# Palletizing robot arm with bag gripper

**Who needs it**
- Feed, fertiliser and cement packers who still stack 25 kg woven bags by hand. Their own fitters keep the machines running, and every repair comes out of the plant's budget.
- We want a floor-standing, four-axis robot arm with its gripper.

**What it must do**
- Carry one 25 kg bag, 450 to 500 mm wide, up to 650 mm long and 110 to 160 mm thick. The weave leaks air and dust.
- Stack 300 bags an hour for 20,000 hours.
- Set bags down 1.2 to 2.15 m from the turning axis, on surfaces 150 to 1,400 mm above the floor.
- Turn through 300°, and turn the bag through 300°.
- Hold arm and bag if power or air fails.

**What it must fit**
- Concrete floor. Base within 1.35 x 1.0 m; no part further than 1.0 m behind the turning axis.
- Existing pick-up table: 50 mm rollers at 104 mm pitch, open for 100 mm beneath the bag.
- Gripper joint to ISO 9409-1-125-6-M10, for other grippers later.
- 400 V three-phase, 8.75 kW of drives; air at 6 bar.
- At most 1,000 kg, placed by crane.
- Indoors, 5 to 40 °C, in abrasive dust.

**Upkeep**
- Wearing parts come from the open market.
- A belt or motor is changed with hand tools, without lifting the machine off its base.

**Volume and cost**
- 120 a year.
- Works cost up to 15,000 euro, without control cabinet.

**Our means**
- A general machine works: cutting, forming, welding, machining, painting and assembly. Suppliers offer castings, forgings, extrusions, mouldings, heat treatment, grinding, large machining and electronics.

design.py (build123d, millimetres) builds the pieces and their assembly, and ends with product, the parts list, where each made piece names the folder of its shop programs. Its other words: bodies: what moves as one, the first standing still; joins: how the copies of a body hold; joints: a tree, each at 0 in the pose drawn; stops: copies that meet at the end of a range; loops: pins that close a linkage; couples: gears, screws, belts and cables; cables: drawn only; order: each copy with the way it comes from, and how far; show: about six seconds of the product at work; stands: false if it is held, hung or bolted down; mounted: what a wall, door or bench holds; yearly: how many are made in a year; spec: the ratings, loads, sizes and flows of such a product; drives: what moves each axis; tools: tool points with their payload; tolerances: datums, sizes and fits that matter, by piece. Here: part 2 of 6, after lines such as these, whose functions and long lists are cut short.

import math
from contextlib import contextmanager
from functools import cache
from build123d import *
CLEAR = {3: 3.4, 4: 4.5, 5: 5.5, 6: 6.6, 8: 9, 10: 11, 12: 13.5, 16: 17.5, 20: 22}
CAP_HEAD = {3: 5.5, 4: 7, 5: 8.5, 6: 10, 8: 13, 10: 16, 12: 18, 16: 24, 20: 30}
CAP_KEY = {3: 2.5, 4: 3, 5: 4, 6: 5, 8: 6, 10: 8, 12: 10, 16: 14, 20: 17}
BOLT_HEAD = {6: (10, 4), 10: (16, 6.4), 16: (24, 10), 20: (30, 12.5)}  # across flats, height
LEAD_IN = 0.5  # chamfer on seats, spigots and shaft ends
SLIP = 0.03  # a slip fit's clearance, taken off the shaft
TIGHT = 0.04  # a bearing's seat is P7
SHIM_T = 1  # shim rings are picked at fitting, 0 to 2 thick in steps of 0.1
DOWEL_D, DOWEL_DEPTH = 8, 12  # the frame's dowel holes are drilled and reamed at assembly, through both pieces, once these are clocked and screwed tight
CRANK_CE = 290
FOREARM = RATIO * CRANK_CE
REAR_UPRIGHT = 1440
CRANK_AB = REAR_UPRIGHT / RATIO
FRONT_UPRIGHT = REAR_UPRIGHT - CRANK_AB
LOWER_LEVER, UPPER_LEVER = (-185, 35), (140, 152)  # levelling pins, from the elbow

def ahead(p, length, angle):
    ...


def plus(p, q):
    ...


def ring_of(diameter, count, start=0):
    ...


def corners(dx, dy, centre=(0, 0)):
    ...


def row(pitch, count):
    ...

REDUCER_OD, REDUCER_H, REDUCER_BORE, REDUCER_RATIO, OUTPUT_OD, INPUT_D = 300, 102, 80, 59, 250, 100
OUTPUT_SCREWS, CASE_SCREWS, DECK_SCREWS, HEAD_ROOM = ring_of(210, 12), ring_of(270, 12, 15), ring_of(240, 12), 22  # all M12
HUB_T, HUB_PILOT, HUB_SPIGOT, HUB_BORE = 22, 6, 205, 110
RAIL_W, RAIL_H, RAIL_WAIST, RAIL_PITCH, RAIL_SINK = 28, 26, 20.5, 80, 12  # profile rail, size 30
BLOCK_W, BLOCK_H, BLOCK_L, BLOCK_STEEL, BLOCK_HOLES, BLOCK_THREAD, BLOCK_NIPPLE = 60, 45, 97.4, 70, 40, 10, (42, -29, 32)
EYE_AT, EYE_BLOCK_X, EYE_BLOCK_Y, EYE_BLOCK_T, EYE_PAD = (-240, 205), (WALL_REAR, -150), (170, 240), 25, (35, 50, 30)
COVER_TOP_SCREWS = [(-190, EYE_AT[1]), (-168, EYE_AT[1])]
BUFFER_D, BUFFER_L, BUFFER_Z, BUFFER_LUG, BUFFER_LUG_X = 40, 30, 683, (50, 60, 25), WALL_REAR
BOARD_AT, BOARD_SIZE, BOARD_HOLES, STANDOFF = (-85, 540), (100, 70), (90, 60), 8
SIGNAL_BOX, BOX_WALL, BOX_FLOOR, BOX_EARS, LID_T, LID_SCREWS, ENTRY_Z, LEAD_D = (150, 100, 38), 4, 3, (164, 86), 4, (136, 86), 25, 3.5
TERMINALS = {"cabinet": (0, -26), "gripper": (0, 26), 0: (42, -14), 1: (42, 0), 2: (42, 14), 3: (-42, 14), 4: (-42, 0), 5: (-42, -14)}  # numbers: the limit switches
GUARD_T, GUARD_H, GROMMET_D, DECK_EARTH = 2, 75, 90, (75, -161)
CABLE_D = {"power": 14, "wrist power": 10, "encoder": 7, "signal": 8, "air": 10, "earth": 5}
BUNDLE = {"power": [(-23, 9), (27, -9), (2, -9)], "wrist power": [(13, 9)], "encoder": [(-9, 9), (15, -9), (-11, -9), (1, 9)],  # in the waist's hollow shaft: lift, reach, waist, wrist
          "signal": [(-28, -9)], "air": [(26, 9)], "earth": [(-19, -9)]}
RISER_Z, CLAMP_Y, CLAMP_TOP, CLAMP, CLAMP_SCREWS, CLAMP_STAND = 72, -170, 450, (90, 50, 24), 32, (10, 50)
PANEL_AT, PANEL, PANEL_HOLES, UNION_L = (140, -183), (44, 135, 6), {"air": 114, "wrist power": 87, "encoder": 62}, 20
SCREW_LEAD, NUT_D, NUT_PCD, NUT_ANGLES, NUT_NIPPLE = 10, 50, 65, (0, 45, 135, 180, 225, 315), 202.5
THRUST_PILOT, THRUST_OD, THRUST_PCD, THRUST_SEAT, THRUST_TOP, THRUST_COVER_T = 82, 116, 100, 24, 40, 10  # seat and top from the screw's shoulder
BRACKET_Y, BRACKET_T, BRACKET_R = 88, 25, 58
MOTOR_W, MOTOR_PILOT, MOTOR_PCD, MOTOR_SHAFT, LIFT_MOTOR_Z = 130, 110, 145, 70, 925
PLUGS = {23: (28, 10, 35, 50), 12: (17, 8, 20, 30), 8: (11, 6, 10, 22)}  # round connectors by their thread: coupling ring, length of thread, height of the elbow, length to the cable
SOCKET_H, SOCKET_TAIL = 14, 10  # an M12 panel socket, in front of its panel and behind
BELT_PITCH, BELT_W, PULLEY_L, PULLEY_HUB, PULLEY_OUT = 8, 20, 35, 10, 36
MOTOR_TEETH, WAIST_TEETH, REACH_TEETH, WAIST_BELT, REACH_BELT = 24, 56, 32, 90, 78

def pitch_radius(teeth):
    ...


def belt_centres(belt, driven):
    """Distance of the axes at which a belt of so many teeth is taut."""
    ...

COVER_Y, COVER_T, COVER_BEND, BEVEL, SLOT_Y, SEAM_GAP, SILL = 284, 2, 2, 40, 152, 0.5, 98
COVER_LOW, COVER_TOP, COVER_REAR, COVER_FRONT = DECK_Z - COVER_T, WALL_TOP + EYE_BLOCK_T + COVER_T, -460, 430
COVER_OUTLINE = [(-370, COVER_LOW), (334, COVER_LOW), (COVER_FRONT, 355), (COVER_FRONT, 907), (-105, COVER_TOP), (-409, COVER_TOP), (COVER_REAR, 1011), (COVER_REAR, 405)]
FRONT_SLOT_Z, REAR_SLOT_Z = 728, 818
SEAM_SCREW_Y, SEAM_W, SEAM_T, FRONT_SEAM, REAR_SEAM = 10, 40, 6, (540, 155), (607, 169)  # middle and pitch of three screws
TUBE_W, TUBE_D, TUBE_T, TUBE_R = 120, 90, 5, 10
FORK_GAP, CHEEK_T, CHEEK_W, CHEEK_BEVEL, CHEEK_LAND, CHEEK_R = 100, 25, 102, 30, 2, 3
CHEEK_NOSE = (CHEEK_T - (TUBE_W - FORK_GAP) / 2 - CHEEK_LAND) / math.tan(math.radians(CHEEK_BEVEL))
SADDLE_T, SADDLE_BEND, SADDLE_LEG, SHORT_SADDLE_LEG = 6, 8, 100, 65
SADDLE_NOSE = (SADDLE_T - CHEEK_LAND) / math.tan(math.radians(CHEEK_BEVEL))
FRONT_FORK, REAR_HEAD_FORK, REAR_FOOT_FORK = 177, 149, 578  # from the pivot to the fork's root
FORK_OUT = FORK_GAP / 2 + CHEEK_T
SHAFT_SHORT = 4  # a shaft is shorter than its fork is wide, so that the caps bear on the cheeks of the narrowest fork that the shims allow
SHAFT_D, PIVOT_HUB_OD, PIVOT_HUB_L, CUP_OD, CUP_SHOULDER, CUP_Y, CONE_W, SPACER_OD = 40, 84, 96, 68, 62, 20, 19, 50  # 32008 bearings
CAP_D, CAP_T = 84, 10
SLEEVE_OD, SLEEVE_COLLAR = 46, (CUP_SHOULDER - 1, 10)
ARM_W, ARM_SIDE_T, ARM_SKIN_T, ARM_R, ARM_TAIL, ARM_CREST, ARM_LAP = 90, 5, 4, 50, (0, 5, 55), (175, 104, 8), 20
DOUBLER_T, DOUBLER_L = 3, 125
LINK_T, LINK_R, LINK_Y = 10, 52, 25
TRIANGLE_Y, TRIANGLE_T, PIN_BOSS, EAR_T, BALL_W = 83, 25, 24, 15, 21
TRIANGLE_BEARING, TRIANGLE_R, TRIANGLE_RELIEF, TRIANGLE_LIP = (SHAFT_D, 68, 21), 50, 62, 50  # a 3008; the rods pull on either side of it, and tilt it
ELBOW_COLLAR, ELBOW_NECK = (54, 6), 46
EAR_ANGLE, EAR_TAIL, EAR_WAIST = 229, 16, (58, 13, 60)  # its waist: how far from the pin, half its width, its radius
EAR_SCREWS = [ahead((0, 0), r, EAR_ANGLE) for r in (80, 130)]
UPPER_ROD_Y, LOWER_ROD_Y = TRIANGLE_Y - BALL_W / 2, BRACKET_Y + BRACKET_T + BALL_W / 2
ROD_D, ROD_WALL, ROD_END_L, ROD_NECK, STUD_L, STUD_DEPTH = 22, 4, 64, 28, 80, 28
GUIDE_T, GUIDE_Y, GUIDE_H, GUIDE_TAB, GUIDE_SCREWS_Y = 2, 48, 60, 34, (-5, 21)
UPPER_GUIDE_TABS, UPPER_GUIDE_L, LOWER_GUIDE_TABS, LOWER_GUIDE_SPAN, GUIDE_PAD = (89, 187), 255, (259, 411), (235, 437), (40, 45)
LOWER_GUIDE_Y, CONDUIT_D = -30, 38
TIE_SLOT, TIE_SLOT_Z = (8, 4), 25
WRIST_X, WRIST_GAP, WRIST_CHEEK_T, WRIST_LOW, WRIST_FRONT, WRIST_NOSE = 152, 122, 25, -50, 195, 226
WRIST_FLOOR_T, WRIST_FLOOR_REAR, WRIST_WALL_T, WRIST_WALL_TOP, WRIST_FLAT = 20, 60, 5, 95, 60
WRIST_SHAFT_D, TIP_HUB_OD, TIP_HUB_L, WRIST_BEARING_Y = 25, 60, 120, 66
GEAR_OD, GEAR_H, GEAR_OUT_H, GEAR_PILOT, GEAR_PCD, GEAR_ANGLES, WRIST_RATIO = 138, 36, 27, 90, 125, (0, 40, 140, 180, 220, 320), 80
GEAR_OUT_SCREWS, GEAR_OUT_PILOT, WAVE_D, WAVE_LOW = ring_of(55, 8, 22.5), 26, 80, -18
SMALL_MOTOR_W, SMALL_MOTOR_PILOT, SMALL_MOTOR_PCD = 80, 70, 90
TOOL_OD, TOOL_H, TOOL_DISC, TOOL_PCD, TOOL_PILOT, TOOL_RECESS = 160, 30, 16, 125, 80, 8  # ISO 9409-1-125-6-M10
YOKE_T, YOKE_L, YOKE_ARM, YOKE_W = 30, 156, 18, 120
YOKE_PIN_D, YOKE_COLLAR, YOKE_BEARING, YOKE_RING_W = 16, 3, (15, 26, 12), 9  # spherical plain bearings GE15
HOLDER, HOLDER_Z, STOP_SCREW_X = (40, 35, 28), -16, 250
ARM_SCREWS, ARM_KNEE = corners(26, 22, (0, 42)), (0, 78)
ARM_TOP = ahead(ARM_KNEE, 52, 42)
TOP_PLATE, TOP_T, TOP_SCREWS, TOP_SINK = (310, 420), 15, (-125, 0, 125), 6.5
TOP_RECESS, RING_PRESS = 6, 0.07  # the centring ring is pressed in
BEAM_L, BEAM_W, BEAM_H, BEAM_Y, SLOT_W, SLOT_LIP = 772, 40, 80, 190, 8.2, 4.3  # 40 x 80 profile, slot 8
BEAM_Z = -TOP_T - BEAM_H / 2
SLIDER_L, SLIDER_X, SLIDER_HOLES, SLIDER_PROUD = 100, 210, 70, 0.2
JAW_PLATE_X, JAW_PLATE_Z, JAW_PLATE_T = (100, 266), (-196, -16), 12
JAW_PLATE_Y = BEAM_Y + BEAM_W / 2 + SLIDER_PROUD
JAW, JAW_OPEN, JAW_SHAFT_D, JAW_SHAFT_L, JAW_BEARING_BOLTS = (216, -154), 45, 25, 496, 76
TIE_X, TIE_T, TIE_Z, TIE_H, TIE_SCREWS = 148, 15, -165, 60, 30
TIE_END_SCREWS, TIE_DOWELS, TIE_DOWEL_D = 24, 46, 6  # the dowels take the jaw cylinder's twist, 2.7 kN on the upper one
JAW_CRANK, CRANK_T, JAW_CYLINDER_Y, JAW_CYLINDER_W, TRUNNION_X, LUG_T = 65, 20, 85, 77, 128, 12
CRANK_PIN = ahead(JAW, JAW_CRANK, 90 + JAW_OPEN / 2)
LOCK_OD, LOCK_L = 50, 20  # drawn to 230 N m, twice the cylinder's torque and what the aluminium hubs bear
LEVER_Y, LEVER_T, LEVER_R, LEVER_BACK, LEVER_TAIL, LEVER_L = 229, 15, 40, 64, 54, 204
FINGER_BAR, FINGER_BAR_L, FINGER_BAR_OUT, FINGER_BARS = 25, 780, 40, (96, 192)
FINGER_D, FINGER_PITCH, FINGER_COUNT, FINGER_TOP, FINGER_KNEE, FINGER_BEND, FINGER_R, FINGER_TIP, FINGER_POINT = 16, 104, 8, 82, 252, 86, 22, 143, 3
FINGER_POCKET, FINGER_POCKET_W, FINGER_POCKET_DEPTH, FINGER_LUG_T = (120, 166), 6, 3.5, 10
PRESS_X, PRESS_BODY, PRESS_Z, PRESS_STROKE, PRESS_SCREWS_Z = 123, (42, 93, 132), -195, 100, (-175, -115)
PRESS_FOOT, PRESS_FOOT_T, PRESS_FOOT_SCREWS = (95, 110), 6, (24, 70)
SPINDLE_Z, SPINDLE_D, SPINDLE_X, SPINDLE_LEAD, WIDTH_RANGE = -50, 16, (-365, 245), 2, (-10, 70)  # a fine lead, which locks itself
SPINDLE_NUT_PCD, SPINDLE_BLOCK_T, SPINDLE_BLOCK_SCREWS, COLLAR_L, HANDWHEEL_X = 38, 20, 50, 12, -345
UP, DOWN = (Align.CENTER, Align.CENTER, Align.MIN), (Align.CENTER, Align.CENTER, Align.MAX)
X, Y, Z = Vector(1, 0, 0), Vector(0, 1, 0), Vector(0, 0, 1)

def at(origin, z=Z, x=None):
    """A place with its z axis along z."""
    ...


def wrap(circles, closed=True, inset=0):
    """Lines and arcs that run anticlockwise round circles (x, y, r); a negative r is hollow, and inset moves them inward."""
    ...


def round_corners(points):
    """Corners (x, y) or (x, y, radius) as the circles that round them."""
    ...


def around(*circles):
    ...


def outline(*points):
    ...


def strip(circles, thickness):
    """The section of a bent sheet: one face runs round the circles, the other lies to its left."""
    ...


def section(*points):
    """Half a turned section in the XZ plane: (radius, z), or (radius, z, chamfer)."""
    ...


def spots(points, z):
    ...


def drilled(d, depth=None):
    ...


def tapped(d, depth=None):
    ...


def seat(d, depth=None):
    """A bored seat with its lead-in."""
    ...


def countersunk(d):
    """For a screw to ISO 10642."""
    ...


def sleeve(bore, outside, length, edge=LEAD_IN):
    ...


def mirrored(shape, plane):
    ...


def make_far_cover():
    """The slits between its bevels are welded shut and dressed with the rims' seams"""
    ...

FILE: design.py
def make_near_cover():
    return mirrored(make_far_cover(), Plane.XY)


def rim(points, slot_z):
    """The band between the bevel and the seam; above slot_z it stops short and leaves the uprights their slot."""
    start = BEVEL + COVER_T / math.sqrt(2)
    path = [points[0], *[(*p, COVER_BEND + COVER_T) for p in points[1:-1]], points[-1]]
    with BuildPart() as band:
        extrude(Plane.XY.offset(start) * strip(round_corners(path), COVER_T), COVER_Y - start - SEAM_GAP / 2, dir=Z)
        edge = COVER_Y - SLOT_Y
        extrude(Plane.YZ * outline((slot_z, edge, 12), (2 * COVER_TOP, edge), (2 * COVER_TOP, 2 * COVER_Y), (slot_z, 2 * COVER_Y)), COVER_TOP, both=True, mode=Mode.SUBTRACT)
    return band.part


@cache
def front_rim():
    return rim([*COVER_OUTLINE[1:4], plus(COVER_OUTLINE[4], (0.9, -0.4))], FRONT_SLOT_Z)


@cache
def rear_rim():
    with BuildPart() as band:
        add(rim([*COVER_OUTLINE[4:], COVER_OUTLINE[0]], REAR_SLOT_Z))
        with Locations(at((EYE_AT[0], COVER_TOP, COVER_Y - EYE_AT[1]), Y)):
            drilled(16, 2 * COVER_T)
        with Locations(*[at((x, COVER_TOP, COVER_Y - y), Y) for x, y in COVER_TOP_SCREWS]):
            drilled(6, 2 * COVER_T)
    return band.part


def seam_holes(band, x, seam):
    with BuildPart() as part:
        add(band)
        with Locations(*[at((x, seam[0] + z, COVER_Y - SEAM_SCREW_Y), X) for z in row(seam[1], 3)]):
            drilled(6, 2 * COVER_T)
    return part.part


def make_far_front_rim():
    return seam_holes(front_rim(), COVER_FRONT, FRONT_SEAM)


def make_far_rear_rim():
    return seam_holes(rear_rim(), COVER_REAR, REAR_SEAM)


def make_near_front_rim():
    return mirrored(front_rim(), Plane.XY)


def make_near_rear_rim():
    return mirrored(rear_rim(), Plane.XY)


def seam_strip(seam):
    with BuildPart() as bar:
        Box(2 * seam[1] + 30, SEAM_W, SEAM_T, align=DOWN)
        with spots([(x, SEAM_SCREW_Y) for x in row(seam[1], 3)], 0):
            tapped(6)
    return bar.part


def make_front_seam_strip():
    return seam_strip(FRONT_SEAM)


def make_rear_seam_strip():
    return seam_strip(REAR_SEAM)


# ======== Uprights, forearm and levelling links: x along the link, z along the pivots
def tube_span(length, foot, head):
    return foot + SADDLE_T + SADDLE_BEND, length - head - SADDLE_T - SADDLE_BEND


def upright_tube(span):
    with BuildPart() as tube:
        with BuildSketch(Plane.YZ.offset(span[0])):
            RectangleRounded(TUBE_D, TUBE_W, TUBE_R)
            RectangleRounded(TUBE_D - 2 * TUBE_T, TUBE_W - 2 * TUBE_T, TUBE_R - TUBE_T, mode=Mode.SUBTRACT)
        extrude(amount=span[1] - span[0])
    return tube.part


def make_rear_tube():
    return upright_tube(tube_span(REAR_UPRIGHT, REAR_FOOT_FORK, REAR_HEAD_FORK))


def make_front_tube():
    return upright_tube(tube_span(FRONT_UPRIGHT, FRONT_FORK, FRONT_FORK))


def bent_saddle(leg):
    """Closes the tube's end and fills the fork's root."""
    w, r = CHEEK_W / 2, SADDLE_T + SADDLE_BEND
    with BuildPart() as part:
        extrude(strip(round_corners([(leg, w), (0, w, r), (0, -w, r), (leg, -w)]), SADDLE_T), TUBE_W / 2, both=True)
        with Locations(at((0, 0, 0), -X)):
            Hole(4, 2 * SADDLE_T)  # vent
    return part.part


def saddle(leg):
    """Its legs are bevelled like the cheeks, and run out into their welds."""
    w = CHEEK_W / 2
    with BuildPart() as part:
        add(bent_saddle(leg))
        for s in (-1, 1):
            extrude(outline((leg - SADDLE_NOSE, s * w), (leg, s * (w - SADDLE_T + CHEEK_LAND)), (leg, s * w)), TUBE_W / 2, both=True, mode=Mode.SUBTRACT)
    return part.part


def make_fork_saddle():
    return saddle(SADDLE_LEG)


def make_short_saddle():
    return saddle(SHORT_SADDLE_LEG)


def cheek(root, leg, pivots=(0,)):
    """z = 0 is the face inside the fork; the step lies on the tube."""
    w, step, end = CHEEK_W / 2, (TUBE_W - FORK_GAP) / 2, root + leg + CHEEK_NOSE
    with BuildPart() as plate:
        extrude(around((0, 0, w), (end, -w, 0), (end, w, 0)), CHEEK_T, dir=Z)
        fillet(plate.edges().group_by(Axis.Z)[-1].sort_by(Axis.X)[:-1], CHEEK_R)
        with Locations((root, 0, 0)):
            Box(end, CHEEK_W, step, align=(Align.MIN, Align.CENTER, Align.MIN), mode=Mode.SUBTRACT)
        extrude(Plane.XZ * outline((root + leg, CHEEK_T), (end, step + CHEEK_LAND), (end, CHEEK_T)), w, both=True, mode=Mode.SUBTRACT)
        with spots([(x, 0) for x in pivots], CHEEK_T):
            seat(SHAFT_D)
    return plate.part


def make_front_cheek():
    return cheek(FRONT_FORK, SADDLE_LEG)


def guide_cheek(screws):
    with BuildPart() as plate:
        add(make_front_cheek())
        with spots(screws, CHEEK_T):
            tapped(6, 10)
    return plate.part


def make_guide_cheek():
    return guide_cheek([(x, -y) for x in UPPER_GUIDE_TABS for y in GUIDE_SCREWS_Y])


def make_lower_guide_cheek():
    return guide_cheek([(LOWER_GUIDE_TABS[0], LOWER_GUIDE_Y + y) for y in GUIDE_SCREWS_Y])


def make_head_cheek():
    return cheek(REAR_HEAD_FORK, SHORT_SADDLE_LEG)


def make_foot_cheek():
    return cheek(REAR_FOOT_FORK, SADDLE_LEG, (0, CRANK_AB))


def make_guide_pad():
    with BuildPart() as pad:
        with Locations((LOWER_GUIDE_TABS[1], sum(GUIDE_SCREWS_Y) / 2, 0)):
            Box(*GUIDE_PAD, FORK_OUT - TUBE_W / 2, align=UP)
        with spots([(LOWER_GUIDE_TABS[1], y) for y in GUIDE_SCREWS_Y], 0):
            tapped(6)
    return pad.part


def conduit_guide(tabs, span, curl):
    """A web that stands off the upright on two tabs; the conduit is tied to its back, through a slot at each tab."""
    r = 2 * GUIDE_T
    tab = Plane.YZ * strip(round_corners([(GUIDE_SCREWS_Y[0] - 12, 0), (GUIDE_Y, 0, r), (GUIDE_Y, r + 2)]), GUIDE_T)
    with BuildPart() as guide:
        with BuildSketch(Plane.XY.offset(r + 2)):
            with Locations((span[0], GUIDE_Y)):
                Rectangle(span[1] - span[0], GUIDE_T, align=(Align.MIN, Align.MAX))
        extrude(amount=GUIDE_H - r - 2)
        if curl:
            with BuildSketch(Plane.YZ.offset(span[1])), Locations((GUIDE_Y, r + 2)):
                Rectangle(GUIDE_T, GUIDE_H - r - 2, align=(Align.MAX, Align.MIN))
            revolve(axis=Axis((span[1], 0, 0), -Z), revolution_arc=curl)
        for x in tabs:
            extrude(Pos(x, 0, 0) * tab, GUIDE_TAB / 2, both=True)
        with spots([(x, y) for x in tabs for y in GUIDE_SCREWS_Y], 0):
            drilled(6)
        with Locations(*[(x, GUIDE_Y, TIE_SLOT_Z) for x in tabs]):
            Box(TIE_SLOT[0], 2 * GUIDE_T, TIE_SLOT[1], mode=Mode.SUBTRACT)
    return guide.part


def make_upper_conduit_guide():
    return conduit_guide([-x for x in UPPER_GUIDE_TABS], (-UPPER_GUIDE_L, 0), 65)


def make_lower_conduit_guide():
    return conduit_guide(LOWER_GUIDE_TABS, LOWER_GUIDE_SPAN, 0)


def make_pivot_hub():
    r, half, cup, c = PIVOT_HUB_OD / 2, PIVOT_HUB_L / 2, (CUP_OD - TIGHT) / 2, LEAD_IN
    with BuildPart() as hub:
        revolve(section((cup, -half, c), (r, -half, c), (r, half, c), (cup, half, c), (cup, CUP_Y), (CUP_SHOULDER / 2, CUP_Y), (CUP_SHOULDER / 2, -CUP_Y), (cup, -CUP_Y)), Axis.Z)
    return hub.part


def shaft(d, half, thread):
    r = (d - SLIP) / 2
    with BuildPart() as part:
        revolve(section((0, -half), (r, -half, 2 * LEAD_IN), (r, half, 2 * LEAD_IN), (0, half)), Axis.Z)
        with Locations((0, 0, half), at((0, 0, -half), -Z)):
            tapped(thread, 2 * thread + 4)
    return part.part


def make_pivot_shaft():
    return shaft(SHAFT_D, FORK_OUT - SHAFT_SHORT / 2, 12)


def make_carriage_shaft():
    return shaft(SHAFT_D, BRACKET_Y + BRACKET_T - 0.5, 12)


def make_wrist_shaft():
    return shaft(WRIST_SHAFT_D, WRIST_GAP / 2 + WRIST_CHEEK_T - 5.5, 10)


def make_elbow_shaft():
    """Its collar bears on the far cheek, and stands behind the lip of the levelling triangle, which the journal beyond carries."""
    r, collar, neck, c = (SHAFT_D - SLIP) / 2, ELBOW_COLLAR[0] / 2, ELBOW_NECK / 2, LEAD_IN
    step, shoulder, end = FORK_OUT + ELBOW_COLLAR[1], TRIANGLE_Y + TRIANGLE_T - TRIANGLE_BEARING[2], TRIANGLE_Y + TRIANGLE_T - 0.5
    with BuildPart() as part:
        revolve(section((0, SHAFT_SHORT - FORK_OUT), (r, SHAFT_SHORT - FORK_OUT, 2 * c), (r, FORK_OUT), (collar, FORK_OUT, c), (collar, step, c), (neck, step), (neck, shoulder), (r, shoulder), (r, end, c), (0, end)), Axis.Z)
        with Locations(at((0, 0, SHAFT_SHORT - FORK_OUT), -Z), (0, 0, end)):
            tapped(12, 28)
    return part.part


def make_cone_sleeve():
    """Two of them stand between the cones. Shims and foil between them are picked to suit the pair, 0.03 short, and so set its preload. The collars centre them in the hub, and grease holds the shims, until the shaft comes."""
    bore, r, collar, end, c = SHAFT_D / 2 + 0.1, SLEEVE_OD / 2, SLEEVE_COLLAR[0] / 2, CUP_Y - SHIM_T / 2, LEAD_IN
    step = end - SLEEVE_COLLAR[1]
    with BuildPart() as part:
        revolve(section((bore, 0, c), (r, 0, c), (r, step), (collar, step, c), (collar, end, c), (bore, end, c)), Axis.Z)
    return part.part


def make_cone_spacer():
    return sleeve(SHAFT_D + 0.2, SPACER_OD, FORK_GAP / 2 - SHIM_T - CUP_Y - CONE_W)


def make_bracket_spacer():
    return sleeve(SHAFT_D + 0.2, SPACER_OD, BRACKET_Y + BRACKET_T - 18 - FORK_OUT - SHIM_T)


def make_bearing_spacer():
    return sleeve(WRIST_SHAFT_D + 0.2, 32, 6)


def make_wrist_spacer():
    return sleeve(WRIST_SHAFT_D + 0.2, 32, WRIST_BEARING_Y - TIP_HUB_L / 2 - SHIM_T)


def make_thrust_spacer():
    return sleeve(WRIST_SHAFT_D + 0.2, 32, THRUST_COVER_T)


def make_yoke_pin():
    """Pressed into the yoke up to its collar."""
    shank, journal, end, c = (YOKE_PIN_D + TIGHT) / 2, (YOKE_BEARING[0] - SLIP) / 2, YOKE_COLLAR + YOKE_BEARING[2] - 0.5, LEAD_IN
    with BuildPart() as pin:
        revolve(section((0, -YOKE_ARM), (shank, -YOKE_ARM, 2 * c), (shank, 0), (9.5, 0), (9.5, YOKE_COLLAR, c), (journal, YOKE_COLLAR), (journal, end, c), (0, end)), Axis.Z)
        with Locations((0, 0, end)):
            tapped(8, 17)
    return pin.part


def make_ear_spacer():
    return sleeve(8.5, 16, BALL_W)


def make_rod_spacer():
    return sleeve(16.5, 25, LOWER_ROD_Y - BALL_W / 2 - TRIANGLE_Y - TRIANGLE_T)


def end_cap(d, thickness, screw, edge):
    with BuildPart() as cap:
        revolve(section((0, 0), (d / 2, 0, LEAD_IN), (d / 2, thickness, edge), (0, thickness)), Axis.Z)
        with Locations((0, 0, thickness)):
            countersunk(screw)
    return cap.part


def make_pivot_cap():
    return end_cap(CAP_D, CAP_T, 12, 2)


def make_end_washer():
    return end_cap(SPACER_OD, CAP_T, 12, 1)


def make_small_end_washer():
    return end_cap(32, 8, 10, 1)


def make_short_link_plate():
    with BuildPart() as plate:
        waist = [(x, s * 90, -62) for s in (-1, 1) for x in (-s * 40 + CRANK_CE / 2, s * 40 + CRANK_CE / 2)[::-1]]
        extrude(around((0, 0, LINK_R), *waist[:2], (CRANK_CE, 0, LINK_R), *waist[2:]), LINK_T, dir=Z)
        with Locations((0, 0, 0), (CRANK_CE, 0, 0)):
            Hole(PIVOT_HUB_OD / 2 + 0.15)
    return plate.part


def make_forearm_side():
    with BuildPart() as plate:
        extrude(around(ARM_TAIL, (FOREARM, 0, ARM_R), ARM_CREST), ARM_SIDE_T, dir=Z)
        with Locations((0, 0, 0), (CRANK_CE, 0, 0)):
            Hole(PIVOT_HUB_OD / 2 + 0.15)
        with Locations((FOREARM, 0, 0)):
            Hole(TIP_HUB_OD / 2 + 0.15)
    return plate.part


def make_forearm_back():
    """One strip over the crest, rolled round both ends."""
    with BuildPart() as plate:
        extrude(strip([(FOREARM - ARM_LAP, -ARM_R, 0), (FOREARM, 0, ARM_R), ARM_CREST, ARM_TAIL, (ARM_LAP, -ARM_R, 0)], ARM_SKIN_T), ARM_W / 2 - ARM_SIDE_T, both=True)
    return plate.part


def make_forearm_belly():
    with BuildPart() as plate:
        Box(FOREARM - 2 * ARM_LAP - 1, ARM_W - 2 * ARM_SIDE_T, ARM_SKIN_T, align=UP)
        with Locations((FOREARM / 2 - 100, 0, 0)):
            Hole(3)  # vent and drain
    return plate.part


def make_forearm_doubler():
    with BuildPart() as plate:
        extrude(around((0, 4, 50), (DOUBLER_L - 4, 8 - ARM_R, 4), (DOUBLER_L - 4, 86, 4)), DOUBLER_T, dir=Z)
        Hole(PIVOT_HUB_OD / 2 + 0.15)
    return plate.part


def make_tip_hub():
    return sleeve(WRIST_SHAFT_D, TIP_HUB_OD, TIP_HUB_L)


def make_levelling_triangle():
    """z = 0 is the far face."""
    with BuildPart() as plate:
        extrude(around((0, 0, TRIANGLE_R), (*UPPER_LEVER, PIN_BOSS), (*LOWER_LEVER, PIN_BOSS)), TRIANGLE_T, dir=Z)
        extrude(outline((-150, 46, 6), (26, 46, 10), (92, 135, 10)), TRIANGLE_T, dir=Z, mode=Mode.SUBTRACT)
        Hole(TRIANGLE_LIP / 2)
        with Locations(at((0, 0, 0), -Z)):
            seat(TRIANGLE_BEARING[1] - TIGHT, TRIANGLE_BEARING[2])
            Hole(TRIANGLE_RELIEF / 2, TRIANGLE_BEARING[2] + 1)  # the lip clears the bearing's seal
        with spots([UPPER_LEVER], 0):
            Hole(8.25)
        with spots([LOWER_LEVER], 0):
            tapped(16)
        with spots([plus(UPPER_LEVER, p) for p in EAR_SCREWS], 0):
            drilled(8)
    return plate.part


def make_triangle_ear():
    far, half, r = EAR_WAIST
    with BuildPart() as ear:
        hollows = [(*ahead(ahead((0, 0), far, EAR_ANGLE), half + r, EAR_ANGLE + turn), -r) for turn in (-90, 90)]
        extrude(around((0, 0, PIN_BOSS), hollows[0], (*EAR_SCREWS[1], EAR_TAIL), hollows[1]), EAR_T, dir=Z)
        tapped(16)
        with spots(EAR_SCREWS, 0):
            tapped(8)
    return ear.part


def rod_tube(length):
    with BuildPart() as tube:
        with BuildSketch():
            Circle(ROD_D / 2)
            Circle(ROD_D / 2 - ROD_WALL, mode=Mode.SUBTRACT)
        extrude(amount=length)
        with Locations((0, 0, length), at((0, 0, 0), -Z)):
            Hole(8, STUD_DEPTH + 4)  # M16, tapped straight into the bore
    return tube.part


LOWER_TUBE, UPPER_TUBE = FRONT_UPRIGHT - 2 * (ROD_END_L + ROD_NECK), FOREARM - CRANK_CE - ROD_END_L - YOKE_L - 2 * ROD_NECK


def make_lower_rod_tube():
    return rod_tube(LOWER_TUBE)


def make_upper_rod_tube():
    return rod_tube(UPPER_TUBE)


# ======== Wrist
def wrist_cheek(outer):
    """outer: the z of the face that takes the bearings."""
    with BuildPart() as plate:
        extrude(around((0, -5, 44), (WRIST_FLOOR_REAR, WRIST_LOW, 0), (WRIST_FRONT, WRIST_LOW, 0), (WRIST_FRONT - 40, 70, 40), (*UPPER_LEVER, 25)), WRIST_CHEEK_T, dir=Z)
        Hole(22)
        with spots([UPPER_LEVER], 0):
            Hole(11)
        way = Z if outer else -Z
        with Locations(at((0, 0, outer), way)):
            seat(52 - TIGHT, 20)  # 6205
        with Locations(at((*UPPER_LEVER, outer), way)):
            seat(YOKE_BEARING[1] - TIGHT / 2, (WRIST_GAP - YOKE_W) / 2 + WRIST_CHEEK_T - YOKE_COLLAR - (YOKE_BEARING[2] - YOKE_RING_W) / 2)  # N7
    return plate.part


def make_near_wrist_cheek():
    return wrist_cheek(WRIST_CHEEK_T)


def make_far_wrist_cheek():
    return wrist_cheek(0)


def wrist_nose(radius):
    """The front of the wrist in plan, about the wrist axis."""
    w, nose = WRIST_GAP / 2, WRIST_NOSE - WRIST_X
    return [(nose - w + WRIST_FLAT / 2, -w), (nose, -WRIST_FLAT / 2, radius), (nose, WRIST_FLAT / 2, radius), (nose - w + WRIST_FLAT / 2, w)]


def make_wrist_floor():
    w, rear = WRIST_GAP / 2, WRIST_FLOOR_REAR - WRIST_X
    with BuildPart() as plate:
        extrude(outline((rear, w), (rear, -w), *wrist_nose(12)), WRIST_FLOOR_T, dir=Z)
        with Locations((0, 0, WRIST_FLOOR_T)):
            seat(SMALL_MOTOR_PILOT)
            with spots(ring_of(SMALL_MOTOR_PCD, 4, 45), 0):
                tapped(5, 11)
        with Locations(at((0, 0, 0), -Z)):
            seat(GEAR_PILOT, 5)
            with spots([ahead((0, 0), GEAR_PCD / 2, a) for a in GEAR_ANGLES], 0):
                tapped(6)
    return plate.part


def make_wrist_wall():
    with BuildPart() as plate:
        extrude(strip(round_corners(wrist_nose(12)), WRIST_WALL_T), WRIST_WALL_TOP - WRIST_LOW - WRIST_FLOOR_T, dir=Z)
        with Locations(*[at((WRIST_NOSE - WRIST_X, y, z - WRIST_LOW - WRIST_FLOOR_T), X) for y, z in ARM_SCREWS]):
            Hole(2.5, 2 * WRIST_WALL_T)
    return plate.part


def make_stop_holder():
    with BuildPart() as block:
        with Locations((HOLDER[0] / 2, 0, 0)):
            Box(*HOLDER, align=UP)
        with Locations((STOP_SCREW_X - WRIST_NOSE, 0, 0)):
            tapped(12)
    return block.part


def make_cable_arm():
    """Leads the gripper's lines out in front of the wrist; y is up, z across."""
    with BuildPart() as arm:
        extrude(Plane.XY.offset(-30) * strip(round_corners([ahead(ARM_TOP, 50, -35), (*ARM_TOP, 4), (*ARM_KNEE, 4), (0, 20)]), 2), 20, dir=Z)
        with Locations((0, 20, -10)):
            Box(2, 44, 32, align=Align.MIN)
        with Locations(*[at((0, z, y), X) for y, z in ARM_SCREWS]):
            drilled(5, 4)
    return arm.part


def make_rod_yoke():
    """x along the upper rod, from the wrist's pins; y across."""
    w, inner, nose = YOKE_W / 2, YOKE_W / 2 - YOKE_ARM, YOKE_T / 2
    with BuildPart() as yoke:
        extrude(outline((nose, -w, 4), (nose, -inner, 4), (35 - YOKE_L, -inner, 38), (35 - YOKE_L, inner, 38), (nose, inner, 4), (nose, w, 4), (48 - YOKE_L, w, 10), (36 - YOKE_L, UPPER_ROD_Y + 17, 6), (-YOKE_L, UPPER_ROD_Y + 17, 4), (-YOKE_L, -w, 55)), YOKE_T / 2, both=True)
        with Locations(*[at((0, s * w, 0), Y * s) for s in (-1, 1)]):
            seat(YOKE_PIN_D, YOKE_ARM)
        with Locations(at((-YOKE_L, UPPER_ROD_Y, 0), -X)):
            tapped(16, 27)
    return yoke.part


def make_tool_flange():
    r, spigot, c = (TOOL_OD - SLIP) / 2, (GEAR_OUT_PILOT - SLIP) / 2, LEAD_IN
    with BuildPart() as flange:
        revolve(section((0, 0), (r, 0, c), (r, TOOL_DISC, 3), (52, TOOL_DISC), (48, TOOL_H), (spigot, TOOL_H), (spigot, TOOL_H + 4, c), (0, TOOL_H + 4)), Axis.Z)
        with Locations(at((0, 0, 0), -Z)):
            seat(TOOL_PILOT, TOOL_RECESS)
        with Locations(*[at((x, y, TOOL_RECESS), -Z) for x, y in GEAR_OUT_SCREWS]):
            CounterBoreHole(CLEAR[10] / 2, 8.5, 10)
        with spots(ring_of(TOOL_PCD, 6, 30), 0):
            tapped(10)
        with Locations(at((TOOL_PCD / 2, 0, 0), -Z)):
            seat(10)  # for the tool's dowel
    return flange.part


def make_centring_ring():
    return sleeve(TOOL_PILOT - 10, TOOL_PILOT - SLIP, TOP_RECESS + TOOL_RECESS - 1)


# ======== Gripper
def make_top_plate():
    with BuildPart() as plate:
        with BuildSketch():
            RectangleRounded(*TOP_PLATE, 3)
        extrude(amount=-TOP_T)
        seat(TOOL_PILOT - SLIP - RING_PRESS, TOP_RECESS)
        with spots(ring_of(TOOL_PCD, 6, 30), 0):
            drilled(10)
        with Locations((TOOL_PCD / 2, 0, 0)):
            Hole((10 - SLIP) / 2)  # dowel, pressed in
        with spots([(x, s * BEAM_Y) for x in TOP_SCREWS for s in (-1, 1)], 0):
            CounterBoreHole(CLEAR[8] / 2, 7, TOP_SINK)
        with spots([(0, y) for y in row(SPINDLE_BLOCK_SCREWS, 2)], -TOP_RECESS):
            drilled(6)
    return plate.part


def beam_profile():
    """Outline and voids of the 40 x 80 profile."""
    w, h, m = BEAM_W / 2, BEAM_H / 2, SLOT_W / 2
    slot = [(-m, 0), (-m, SLOT_LIP), (-10, SLOT_LIP), (-10, 7.5), (-4.5, 12.2), (4.5, 12.2), (10, 7.5), (10, SLOT_LIP), (m, SLOT_LIP), (m, 0)]
    half = [(2 - w, -h), *[(u, v - h) for u, v in slot], (w - 2, -h), (w, 2 - h), *[(w - v, z + u) for z in row(BEAM_W, 2) for u, v in slot], (w, h - 2)]
    voids = [[plus((0, z), p) for p in ring_of(7, 8)] for z in row(BEAM_W, 2)]
    voids += [[plus((s * 15, t * 35), p) for p in ring_of(7.5, 4, 45)] for s in (-1, 1) for t in (-1, 1)]
    voids += [[(17.5, -7.5), (17.5, 7.5), (10, 7.5), (4, 13), (-4, 13), (-10, 7.5), (-17.5, 7.5), (-17.5, -7.5), (-10, -7.5), (-4, -13), (4, -13), (10, -7.5)]]
    return half + [(-u, -v) for u, v in half], voids


def make_gripper_beam():
    points, voids = beam_profile()
    with BuildPart() as beam:
        with BuildSketch(Plane.YZ):
            Polygon(*points, align=None)
            for void in voids:
                Polygon(*void, align=None, mode=Mode.SUBTRACT)
        extrude(amount=BEAM_L / 2, both=True)
    return beam.part


def make_slot_slider():
    with BuildPart() as slider:
        Box(SLIDER_L, SLOT_W - 0.2, 10, align=DOWN)
        with Locations((0, 0, -SLIDER_PROUD - SLOT_LIP - 0.1)):
            Box(SLIDER_L, 12, 10 - SLIDER_PROUD - SLOT_LIP - 0.1, align=DOWN)
        with spots([(x, 0) for x in row(SLIDER_HOLES, 2)], 0):
            tapped(5)
    return slider.part


def slider_screws():
    return [(SLIDER_X + x, BEAM_Z + z) for x in row(SLIDER_HOLES, 2) for z in row(BEAM_W, 2)]

def tie_end(pitch):
    return [(TIE_X + TIE_T / 2, TIE_Z + z) for z in row(pitch, 2)]


def make_jaw_plate():
    with BuildPart() as plate:
        extrude(outline(*[(JAW_PLATE_X[i], JAW_PLATE_Z[k], 3) for i, k in ((0, 0), (1, 0), (1, 1), (0, 1))]), JAW_PLATE_T, dir=Z)
        with spots([JAW], 0):
            Hole(JAW_SHAFT_D / 2 + 2)
        with spots([plus(JAW, (x, 0)) for x in row(JAW_BEARING_BOLTS, 2)], 0):
            tapped(6)
        with spots(slider_screws(), 0):
            drilled(5)
        with spots([(PRESS_X, z) for z in PRESS_SCREWS_Z] + tie_end(TIE_END_SCREWS), 0):
            drilled(6)
        with spots(tie_end(TIE_DOWELS), 0):
            Hole((TIE_DOWEL_D + TIGHT / 2) / 2)
    return plate.part


def lug_rows():
    return [JAW_CYLINDER_Y + s * (JAW_CYLINDER_W / 2 + 0.5 + LUG_T / 2) for s in (-1, 1)]


def make_carrier_tie():
    with BuildPart() as tie:
        Box(2 * JAW_PLATE_Y, TIE_H, TIE_T, align=UP)
        with spots([(x, y) for x in (*lug_rows(), -14, 14) for y in row(TIE_SCREWS, 2)], 0):
            drilled(6)
        with Locations(*[at((s * JAW_PLATE_Y, y, TIE_T / 2), X * s) for s in (-1, 1) for y in row(TIE_END_SCREWS, 2)]):
            tapped(6, 16)
        with Locations(*[at((s * JAW_PLATE_Y, y, TIE_T / 2), X * s) for s in (-1, 1) for y in row(TIE_DOWELS, 2)]):
            Hole((TIE_DOWEL_D - SLIP) / 2, DOWEL_DEPTH + 3)
    return tie.part


def make_trunnion_lug():
    low = TIE_Z - TIE_H / 2
    with BuildPart() as lug:
        extrude(around((TIE_X - 25, low, 0), (TIE_X, low, 0), (TIE_X, TIE_Z + TIE_H / 2, 0), (TRUNNION_X, CRANK_PIN[1], 17)), LUG_T, dir=Z)
        with Locations((TRUNNION_X, CRANK_PIN[1], LUG_T)):
            seat(16)
        with Locations(*[at((TIE_X, TIE_Z + z, LUG_T / 2), X) for z in row(TIE_SCREWS, 2)]):
            tapped(6, 17)
    return lug.part


def make_spindle_nut_block():
    low = TIE_Z - TIE_H / 2 - SPINDLE_Z
    with BuildPart() as block:
        extrude(around((-25, low, 0), (25, low, 0), (0, 0, 25)), -SPINDLE_BLOCK_T, dir=Z)
        seat(26)
        with spots(ring_of(SPINDLE_NUT_PCD, 2), 0):
            tapped(5)
        with spots(corners(28, TIE_SCREWS, (0, TIE_Z - SPINDLE_Z)), 0):
            tapped(6)
    return block.part


def make_spindle_bearing_block():
    top = -TOP_T - SPINDLE_Z
    with BuildPart() as block:
        extrude(outline((-20, -18, 8), (20, -18, 8), (50, 8, 8), (50, top), (-50, top), (-50, 8, 8)), SPINDLE_BLOCK_T, dir=Z)
        with Locations((0, 0, SPINDLE_BLOCK_T)):
            seat(20)
        with Locations(*[at((x, top, SPINDLE_BLOCK_T / 2), Y) for x in row(SPINDLE_BLOCK_SCREWS, 2)]):
            tapped(6, 16)
    return block.part


def make_jaw_shaft():
    with BuildPart() as part:
        Cylinder(JAW_SHAFT_D / 2, JAW_SHAFT_L)
    return part.part


def make_jaw_crank():
    with BuildPart() as crank:
        extrude(around((0, 0, LEVER_R), (JAW_CRANK, 0, 14)), CRANK_T, dir=Z)
        with Locations((0, 0, CRANK_T)):
            seat(LOCK_OD)
        with Locations((JAW_CRANK, 0, 0)):
            tapped(10)
    return crank.part


def make_swing_lever():
    """Drawn with the jaw shut: x outward, y up."""
    with BuildPart() as lever:
        extrude(around((0, 0, LEVER_R), (14, -66, -26), (FINGER_BAR_OUT, -LEVER_L, 0), (LEVER_TAIL, -LEVER_L, 0), (LEVER_TAIL, -123, 0), (LEVER_BACK, -113, 0), (LEVER_BACK - 20, -26, 20)), LEVER_T, dir=Z)
        with Locations((0, 0, LEVER_T)):
            seat(LOCK_OD)
        with Locations(*[at((LEVER_BACK, -y, LEVER_T / 2), X) for y in FINGER_BARS]):
            drilled(6, LEVER_BACK - FINGER_BAR_OUT + 1)
    return lever.part


def finger_bar():
    with BuildPart() as bar:
        Box(FINGER_BAR_L, FINGER_BAR, FINGER_BAR, align=DOWN)
        with spots([(x, 0) for x in row(2 * LEVER_Y + LEVER_T, 2)], 0):
            tapped(6)
    return bar.part


def make_finger_bar():
    with BuildPart() as bar:
        add(finger_bar())
        with spots([(x, 0) for x in row(FINGER_PITCH, FINGER_COUNT)], 0):
            countersunk(6)
    return bar.part


def make_lower_finger_bar():
    with BuildPart() as bar:
        add(finger_bar())
        with Locations(*[at((x, FINGER_BAR / 2, -FINGER_BAR / 2), Y) for x in row(FINGER_PITCH, FINGER_COUNT)]):
            tapped(6, 17)
    return bar.part


def make_finger_lug():
    """Holds a finger to the lower bar. A piece of its own, since the finger is bent from rod"""
    screw = (FINGER_D + FINGER_BAR) / 2
    with BuildPart() as lug:
        extrude(around((0, 0, FINGER_D / 2 + 4), (screw, 0, 9)), FINGER_LUG_T, dir=Z)
        Hole((FINGER_D + SLIP) / 2)
        with Locations((screw, 0, 0)):
            drilled(6)
    return lug.part


FINGER_DROP = FINGER_KNEE - FINGER_TOP - FINGER_R * math.tan(math.radians(FINGER_BEND / 2))


def make_finger():
    with BuildPart() as finger:
        with BuildLine() as path:
            leg = Line((0, -FINGER_TOP), (0, -FINGER_TOP - FINGER_DROP))
            knee = JernArc(leg @ 1, leg % 1, FINGER_R, -FINGER_BEND)
            Line(knee @ 1, knee @ 1 + (knee % 1) * FINGER_TIP)
        with BuildSketch(Plane(leg @ 0, z_dir=leg % 0)):
            Circle(FINGER_D / 2)
        sweep(path=path.wire())
        chamfer([f.edge() for f in finger.faces().filter_by(GeomType.PLANE)], FINGER_POINT)
        with Locations(at((0, -FINGER_BARS[0], 0), X)):
            Hole(3, FINGER_D)
        for s in (-1, 1):
            with BuildSketch(Plane.XY.offset(s * FINGER_D / 2)), Locations((0, -sum(FINGER_POCKET) / 2)):
                SlotCenterToCenter(FINGER_POCKET[1] - FINGER_POCKET[0], FINGER_POCKET_W, rotation=90)
            extrude(amount=-s * FINGER_POCKET_DEPTH, mode=Mode.SUBTRACT)
    return finger.part


def make_press_foot():
    with BuildPart() as foot:
        with BuildSketch():
            RectangleRounded(*PRESS_FOOT, 8)
        extrude(amount=-PRESS_FOOT_T)
        with spots(corners(*PRESS_FOOT_SCREWS), 0):
            drilled(6)
    return foot.part


def make_signal_board():
    with BuildPart() as board:
        Box(*BOARD_SIZE, 1.6, align=UP)
        with spots(corners(*BOARD_HOLES), 0):
            Hole(1.6)
    return board.part


# ======== Bought parts
def hexagon(across_flats, z0, z1, mode=Mode.ADD):
    extrude(Face(Wire.make_polygon([(x, y, z0) for x, y in ring_of(across_flats / math.cos(math.pi / 6), 6)])), z1 - z0, dir=Z, mode=mode)


def disc(d, z0, z1, mode=Mode.ADD, centre=(0, 0)):
    with Locations((*centre, z0)):
        Cylinder(d / 2, z1 - z0, align=UP, mode=mode)


def brick(x, y, z, mode=Mode.ADD):
    with Locations((x[0], y[0], z[0])):
        Box(x[1] - x[0], y[1] - y[0], z[1] - z[0], align=Align.MIN, mode=mode)


def make_cap_screw(d, length):
    with BuildPart() as screw:
        revolve(section((0, -length), (d / 2, -length, min(0.6, 0.12 * d)), (d / 2, 0), (CAP_HEAD[d] / 2, 0), (CAP_HEAD[d] / 2, d, d / 12), (0, d)), Axis.Z)
        hexagon(CAP_KEY[d], 0.45 * d, d, Mode.SUBTRACT)
    return screw.part


def make_countersunk_screw(d, length):
    with BuildPart() as screw:
        revolve(section((0, -length), (d / 2, -length, d / 10), (d / 2, -0.62 * d), (1.12 * d, 0), (0, 0)), Axis.Z)
        hexagon({6: 4, 10: 6, 12: 8}[d], -0.44 * d, 0, Mode.SUBTRACT)
    return screw.part


def make_hexagon_bolt(d, length):
    with BuildPart() as bolt:
        revolve(section((0, -length), (d / 2, -length, 0.6), (d / 2, 0), (0, 0)), Axis.Z)
        hexagon(BOLT_HEAD[d][0], 0, BOLT_HEAD[d][1])
    return bolt.part


def make_set_screw(d, length):
    with BuildPart() as screw:
        revolve(section((0, -length), (d / 2, -length, 0.6), (d / 2, 0), (0, 0)), Axis.Z)
        hexagon(d / 2, -0.52 * d, 0, Mode.SUBTRACT)
    return screw.part


def make_nut(d, across_flats, height):
    with BuildPart() as nut:
        hexagon(across_flats, 0, height)
        edge = 0.09 * across_flats
        revolve(section((d / 2, 0), (across_flats / 2, 0), (across_flats / 2 + edge, 0.58 * edge), (across_flats / 2 + edge, height - 0.58 * edge), (across_flats / 2, height), (d / 2, height)), Axis.Z, mode=Mode.INTERSECT)
    return nut.part


def make_ring(bore, outside, height):
    with BuildPart() as ring:
        disc(outside, 0, height)
        Hole(bore / 2)
    return ring.part


def make_pin(d, length):
    with BuildPart() as pin:
        revolve(section((0, 0), (d / 2, 0, 1), (d / 2, length, 1), (0, length)), Axis.Z)
    return pin.part


def make_eye_bolt(d, collar, outside, inside, length):
    cord = (outside - inside) / 2
    with BuildPart() as eye:
        revolve(section((0, -length), (d / 2, -length, 1), (d / 2, 0), (collar / 2, 0), (collar / 2, 3), (cord / 2 + 2, cord - 3), (0, cord - 3)), Axis.Z)
        with Locations(at((0, 0, outside / 2 + 1), Y)):
            Torus((outside + inside) / 4, cord / 2)
    return eye.part


def make_ball_bearing_inner(bore, outside, width):
    return sleeve(bore, bore + 0.32 * (outside - bore), width, 0.3)


def make_ball_bearing_outer(bore, outside, width):
    """With its balls and shields, which stand back from the faces."""
    inner, lip, r = (bore + 0.32 * (outside - bore)) / 2 + 0.05, outside / 2 - 0.14 * (outside - bore), outside / 2
    with BuildPart() as ring:
        revolve(section((inner, 0.3), (lip, 0.3), (lip, 0), (r, 0, 0.5), (r, width, 0.5), (lip, width), (lip, width - 0.3), (inner, width - 0.3)), Axis.Z)
    return ring.part


def make_taper_cup():
    with BuildPart() as cup:
        revolve(section((28.25, 0), (CUP_OD / 2, 0, 0.7), (CUP_OD / 2, 14.5), (31.8, 14.5)), Axis.Z)
    return cup.part


def make_taper_cone():
    with BuildPart() as cone:  # rollers and cage as one ring
        revolve(section((SHAFT_D / 2, 0), (23, 0), (23, 2.5), (28.8, 2.5), (32, 15.5), (27.5, 15.5), (27.5, CONE_W), (SHAFT_D / 2, CONE_W, 0.7)), Axis.Z)
    return cone.part


def make_shaft_seal():
    r = SPACER_OD / 2
    with BuildPart() as seal:
        revolve(section((r, 1.5), (r + 2, 1), (r + 2.5, 6), (CUP_OD / 2 - 2, 6), (CUP_OD / 2 - 2, 0), (CUP_OD / 2, 0, 0.5), (CUP_OD / 2, 8), (r + 0.6, 8), (r, 3)), Axis.Z)
    return seal.part


def make_waist_reducer_case():
    """Its main bearing carries the whole turning frame."""
    r, inner, bore, floor = REDUCER_OD / 2, OUTPUT_OD / 2 + 0.1, INPUT_D / 2 + 0.1, REDUCER_H - HUB_PILOT - 1
    with BuildPart() as case:
        revolve(section((inner, 8), (r, 8, 2), (r, REDUCER_H, 1), (HUB_SPIGOT / 2, REDUCER_H, 0.5), (HUB_SPIGOT / 2, floor), (bore, floor), (bore, REDUCER_H - 24), (inner, REDUCER_H - 24), (inner, 40), (inner + 5, 35), (inner, 30)), Axis.Z)
        with spots(CASE_SCREWS, REDUCER_H):
            Hole(6, 24)
    return case.part


def make_waist_reducer_output():
    """With the tube that guards the cables from the input shaft."""
    r, bore = (OUTPUT_OD - SLIP) / 2, REDUCER_BORE / 2
    with BuildPart() as output:
        revolve(section((bore, 0, 4), (r, 0, 0.5), (r, 30), (r + 5, 35), (r, 40), (r, 60), (bore + 3, 60), (bore + 3, 205), (bore, 205, 1.5)), Axis.Z)
        with spots(OUTPUT_SCREWS, 0):
            Hole(6, 22)
    return output.part


def shaft_key(d, width, z0, z1):
    brick((d / 2 - 2, d / 2 + 0.35 * width), (-width / 2, width / 2), (z0, z1))


def make_waist_reducer_input():
    bore = REDUCER_BORE / 2 + 3.5
    with BuildPart() as part:
        revolve(section((bore, 60.2), (60, 60.2), (60, REDUCER_H - 24.2), (INPUT_D / 2, REDUCER_H - 24.2), (INPUT_D / 2, 193, 1), (bore, 193)), Axis.Z)
        shaft_key(INPUT_D, 10, 158, 190)
    return part.part


def servo_sockets(width, length):
    """The faces of a servo's power and encoder sockets; x points toward its flange."""
    return [at((0.46 * width, s * 0.12 * width, 0.13 * width - length), X, Z) for s in (1, -1)]


def servo_case(width, pilot, circle, hole, length, shaft_d, socket):
    """Flange on z = 0, shaft toward +z; stator, brake, and the encoder's cap with two sockets."""
    w, flange, cap = width / 2, width / 10 - 1, 0.26 * width
    notch = circle / 2 / math.sqrt(2) - 0.85 * hole
    with BuildPart() as case:
        extrude(outline(*[(x, y, 8) for x, y in ((-w, -w), (w, -w), (w, w), (-w, w))]), -flange, dir=Z)
        with BuildSketch(Plane.XY.offset(-flange)):
            Rectangle(width - 4, width - 4)
            with Locations(*corners(2 * notch + width, 2 * notch + width)):
                RectangleRounded(width, width, hole / 2, mode=Mode.SUBTRACT)
        extrude(amount=flange + cap - length)
        disc(0.5 * width, -length, cap - length)
        with Locations(*servo_sockets(width, length)):
            Cylinder(socket / 2, 0.46 * width, align=DOWN)
        revolve(section((0, 0), ((pilot - SLIP) / 2, 0), ((pilot - SLIP) / 2, 3, 0.5), (0, 3)), Axis.Z)
        with spots(ring_of(circle, 4, 45), -flange / 2):
            Hole(hole / 2, flange / 2)
        disc(shaft_d + 0.2, -20, 3, Mode.SUBTRACT)
        disc(0.5 * width + 1, cap + 30 - length - 0.1, -19.9, Mode.SUBTRACT)
    return case.part


def servo_rotor(width, length, shaft_d, shaft_l, key):
    with BuildPart() as rotor:
        revolve(section((0, 0.26 * width + 30 - length), (width / 4, 0.26 * width + 30 - length), (width / 4, -20), (shaft_d / 2, -20), (shaft_d / 2, shaft_l, 0.5), (0, shaft_l)), Axis.Z)
        shaft_key(shaft_d, key, 0.5 * shaft_l, shaft_l - 3)
    return rotor.part


def make_servo_case(length, shaft_d):
    return servo_case(MOTOR_W, MOTOR_PILOT, MOTOR_PCD, 9, length, shaft_d, 23)


def make_servo_rotor(length, shaft_d):
    return servo_rotor(MOTOR_W, length, shaft_d, MOTOR_SHAFT, 8)


def make_wrist_servo_case():
    return servo_case(SMALL_MOTOR_W, SMALL_MOTOR_PILOT, SMALL_MOTOR_PCD, 6, 149, 19, 12)


def make_wrist_servo_rotor():
    with BuildPart() as rotor:
        add(servo_rotor(SMALL_MOTOR_W, 149, 19, 35, 6))
        with Locations((0, 0, 35)):
            Hole(3, 16)
    return rotor.part


def keyed_bore(d, key):
    Hole(d / 2)
    brick((0, d / 2 + 0.35 * key + 0.1), (-key / 2, key / 2), (-100, 100), Mode.SUBTRACT)


BELT_TOOTH = [(0.958, 3.166), (1.765, 2.614), (2.37, 1.558), (2.9, 0)]  # half an HTD 8M tooth: along the belt, depth
BELT_LAND, BELT_BACK = 0.686, 1.554


def make_pulley(teeth, bore, key):
    """Hub on z = 0; a groove lies on +x."""
    r = pitch_radius(teeth) - BELT_LAND
    groove = [(-u - 0.15, v + 0.15 * (v > 0)) for u, v in BELT_TOOTH[::-1]] + [(u + 0.15, v + 0.15 * (v > 0)) for u, v in BELT_TOOTH]
    with BuildPart() as pulley:
        disc(bore + 24, 0, PULLEY_HUB)
        disc(2 * r + 8, PULLEY_HUB, PULLEY_L)
        keyed_bore(bore, key)
        with Locations(at((0, 0, PULLEY_HUB / 2), Y)):
            Cylinder(3, bore / 2 + 13, align=UP, mode=Mode.SUBTRACT)
        rim_ = Wire.make_polygon([ahead((0, 0), r - v, 360 * k / teeth + math.degrees(u / pitch_radius(teeth))) for k in range(teeth) for u, v in groove])
        extrude(Pos(0, 0, PULLEY_HUB + 1.5) * Face(Wire.make_circle(r + 5), [rim_]), PULLEY_L - PULLEY_HUB - 3, dir=Z, mode=Mode.SUBTRACT)
    return pulley.part


def belt_point(belt, driven, s, h):
    """s along the belt, clockwise from the top of the driven pulley at the origin, and h outside the pitch line."""
    r1, r2, c = pitch_radius(driven), pitch_radius(MOTOR_TEETH), belt_centres(belt, driven)
    a = math.asin((r1 - r2) / c)
    run, small = c * math.cos(a), r2 * (math.pi - 2 * a)
    if s < run:
        return (r1 + h) * math.sin(a) + s * math.cos(a), (r1 + h) * math.cos(a) - s * math.sin(a)
    if s < run + small:
        return ahead((c, 0), r2 + h, math.degrees(math.pi / 2 - a - (s - run) / r2))
    if s < 2 * run + small:
        return c + (r2 + h) * math.sin(a) - (s - run - small) * math.cos(a), -(r2 + h) * math.cos(a) - (s - run - small) * math.sin(a)
    return ahead((0, 0), r1 + h, math.degrees(a - math.pi / 2 - (s - 2 * run - small) / r1))


def pulley_turns(belt, driven):
    """How far the driven and the motor's pulley stand turned, so that their grooves take the belt's teeth."""
    c = belt_centres(belt, driven)
    one, other = belt_point(belt, driven, (belt - 0.5) * BELT_PITCH, 0), belt_point(belt, driven, (c // BELT_PITCH + 2.5) * BELT_PITCH, 0)
    return math.degrees(math.atan2(one[1], one[0])) % (360 / driven), math.degrees(math.atan2(other[1], other[0] - c)) % (360 / MOTOR_TEETH)


def make_belt(belt, driven):
    tooth = [(-u, v) for u, v in BELT_TOOTH[::-1]] + BELT_TOOTH
    with BuildPart() as part:
        back = wrap([(0, 0, pitch_radius(driven) + BELT_BACK), (belt_centres(belt, driven), 0, pitch_radius(MOTOR_TEETH) + BELT_BACK)])
        teeth = [belt_point(belt, driven, (k + 0.5) * BELT_PITCH + u, -BELT_LAND - v) for k in range(belt) for u, v in tooth]
        extrude(Pos(0, 0, -BELT_W / 2) * Face(Wire(back), [Wire.make_polygon(teeth)]), BELT_W, dir=Z)
    return part.part


COUPLING_SCREWS = (14, 56)


def make_coupling():
    with BuildPart() as coupling:
        revolve(section((0, 0), (28, 0, 1), (28, 28), (24, 28), (24, 42), (28, 42), (28, 70, 1), (0, 70)), Axis.Z)
        for d, key, span in ((20, 6, (0, 31)), (24, 8, (31, 70))):
            disc(d, *span, Mode.SUBTRACT)
            brick((0, d / 2 + 0.35 * key + 0.1), (-key / 2, key / 2), span, Mode.SUBTRACT)
        with Locations(*[at((0, 0, z), -X) for z in COUPLING_SCREWS]):
            Cylinder(3, 30, align=UP, mode=Mode.SUBTRACT)
    return coupling.part


def rail_section(play):
    w, n, h = RAIL_W / 2 + play, RAIL_WAIST / 2 + play, RAIL_H
    half = [(w, -play), (w, 0.45 * h), (n, 0.58 * h), (n, 0.68 * h), (w, 0.8 * h), (w, 0.95 * h + play), (w - 0.05 * h, h + play)]
    return Plane.YZ * outline(*half, *[(-y, z) for y, z in half[::-1]])


def make_rail(length, holes):
    with BuildPart() as rail:
        extrude(rail_section(0), length / 2, both=True)
        with spots([(x, 0) for x in row(RAIL_PITCH, holes)], RAIL_H):
            CounterBoreHole(CLEAR[8] / 2, 7, RAIL_SINK)
    return rail.part


BLOCK_PORT, NUT_PORT = at(BLOCK_NIPPLE, -Y), Rot(0, 0, NUT_NIPPLE) * at((40, 0, 6), X)  # for the grease nipples


def make_guide_block():
    with BuildPart() as block:
        brick(row(BLOCK_STEEL, 2), row(BLOCK_W, 2), (6, BLOCK_H))
        chamfer(block.edges().filter_by(Axis.X).group_by(Axis.Z)[-1], 0.9)
        brick(row(BLOCK_L, 2), row(BLOCK_W - 2, 2), (6, BLOCK_H - 2))
        extrude(rail_section(0.15), BLOCK_L / 2, both=True, mode=Mode.SUBTRACT)
        with spots(corners(BLOCK_HOLES, BLOCK_HOLES), BLOCK_H):
            Hole(4, BLOCK_THREAD)
        with Locations(BLOCK_PORT):
            Hole(3, 7)
    return block.part


def make_ball_screw(thread):
    """The bearings' shoulder on z = 0, the drive end above it. So short a screw needs no bearing at its far end."""
    with BuildPart() as screw:
        revolve(section((0, -thread), (16, -thread, 2), (16, 0, 1), (12.5, 0), (12.5, 59, 0.5), (10, 59), (10, 94, 0.5), (0, 94)), Axis.Z)
        shaft_key(20, 6, 68, 91)
    return screw.part


def make_ball_nut():
    with BuildPart() as nut:
        disc(80, 0, 12)
        brick((-40, 40), (-31, 31), (0, 12), Mode.INTERSECT)
        revolve(section((0, -78), (NUT_D / 2, -78, 0.8), (NUT_D / 2, 0), (0, 0)), Axis.Z)
        Hole(16.2)
        with spots([ahead((0, 0), NUT_PCD / 2, a) for a in NUT_ANGLES], 0):
            drilled(8)
        with Locations(NUT_PORT):
            Hole(3, 7)
    return nut.part


def make_grease_nipple():
    with BuildPart() as nipple:
        revolve(section((0, -5.5), (3, -5.5, 0.6), (3, 3), (2.45, 4.4), (2.45, 5.8), (3.25, 6.8), (3.25, 7.9), (1.6, 10.5), (0, 10.5)), Axis.Z)
        hexagon(7, 0, 3)
    return nipple.part


def make_lock_nut():
    with BuildPart() as nut:
        revolve(section((12.5, 0), (16, 0), (19, 2), (19, 7), (12.5, 7)), Axis.Z)
        with Locations((0, 0, 3.5)), PolarLocations(19, 4):
            Box(4, 5, 7, mode=Mode.SUBTRACT)
    return nut.part


def make_buffer():
    with BuildPart() as buffer:
        revolve(section((0, -12), (4, -12, 0.6), (4, 0), (BUFFER_D / 2, 0), (BUFFER_D / 2, BUFFER_L, 4), (0, BUFFER_L)), Axis.Z)
    return buffer.part


def make_proximity_switch(reach):
    with BuildPart() as switch:
        disc(12, -reach, 18)
        hexagon(17, 0, 4)
    return switch.part


def make_grommet():
    """Its flange lies on z = 0."""
    r, bore = GROMMET_D / 2, REDUCER_BORE / 2
    with BuildPart() as grommet:
        revolve(section((bore, -5, 1), (r - 1, -5), (r + 0.7, -GUARD_T), (r, -GUARD_T), (r, 0), (r + 4, 0), (r + 4, 4, 2), (bore, 4, 2)), Axis.Z)
    return grommet.part


def make_cable_clamp():
    """Its top lies on z = 0. The frame opens, so that leads go in with their plugs on; frame and inserts as one block"""
    with BuildPart() as clamp:
        Box(*CLAMP, align=DOWN)
        for kind, points in BUNDLE.items():
            with spots([(x, -y) for x, y in points], 0):
                Hole(CABLE_D[kind] / 2 + 0.1)
        with Locations(*[at((-CLAMP[0] / 2, y, -CLAMP[2] / 2), -X) for y in row(CLAMP_SCREWS, 2)]):
            Hole(3, 12)
    return clamp.part


def make_straight_plug(d):
    """Its coupling ring screws onto a socket whose face lies on z = 0."""
    ring, engaged, _, length = PLUGS[d]
    with BuildPart() as plug_:
        revolve(section((0, 0), (d / 2, 0), (d / 2, -engaged), (ring / 2, -engaged, 0.5), (ring / 2, 4, 0.5), (ring / 2 - 1, 4), (ring / 2 - 1, length, 1), (0, length)), Axis.Z)
    return plug_.part


def make_angled_plug(d):
    """The cable leaves toward +x."""
    ring, engaged, elbow, length = PLUGS[d]
    r = ring / 2 - 1
    with BuildPart() as plug_:
        revolve(section((0, 0), (d / 2, 0), (d / 2, -engaged), (ring / 2, -engaged, 0.5), (ring / 2, 8, 0.5), (r, 8), (r, elbow + r, 0.5), (0, elbow + r)), Axis.Z)
        with Locations(at((0, 0, elbow), X)):
            Cylinder(r - 1, length, align=UP)
    return plug_.part


def make_panel_socket():
    with BuildPart() as socket:
        disc(16, -SOCKET_TAIL, 0)
        hexagon(18, 0, 4)
        disc(12, 4, SOCKET_H)
    return socket.part


def make_air_union():
    with BuildPart() as fitting:
        disc(20, -UNION_L, UNION_L)
        hexagon(24, 0, 6)
        Hole(CABLE_D["air"] / 2)
    return fitting.part


def make_cable_gland():
    with BuildPart() as gland:
        revolve(section((0, -8), (6, -8), (6, 5.5), (8.4, 5.5), (8.4, 16), (7.6, 19), (6, 22), (0, 22)), Axis.Z)
        hexagon(15, 0, 3.5)
        Hole(3.5)
    return gland.part


BOX_GLANDS = [at((math.copysign(SIGNAL_BOX[0] / 2, x), 2 * y, ENTRY_Z), X * x) for x, y in (TERMINALS[k] for k in range(6))]
BOX_SOCKETS = {name: at((x, -SIGNAL_BOX[1] / 2, ENTRY_Z), -Y) for name, x in zip(("gripper", "cabinet"), row(50, 2))}
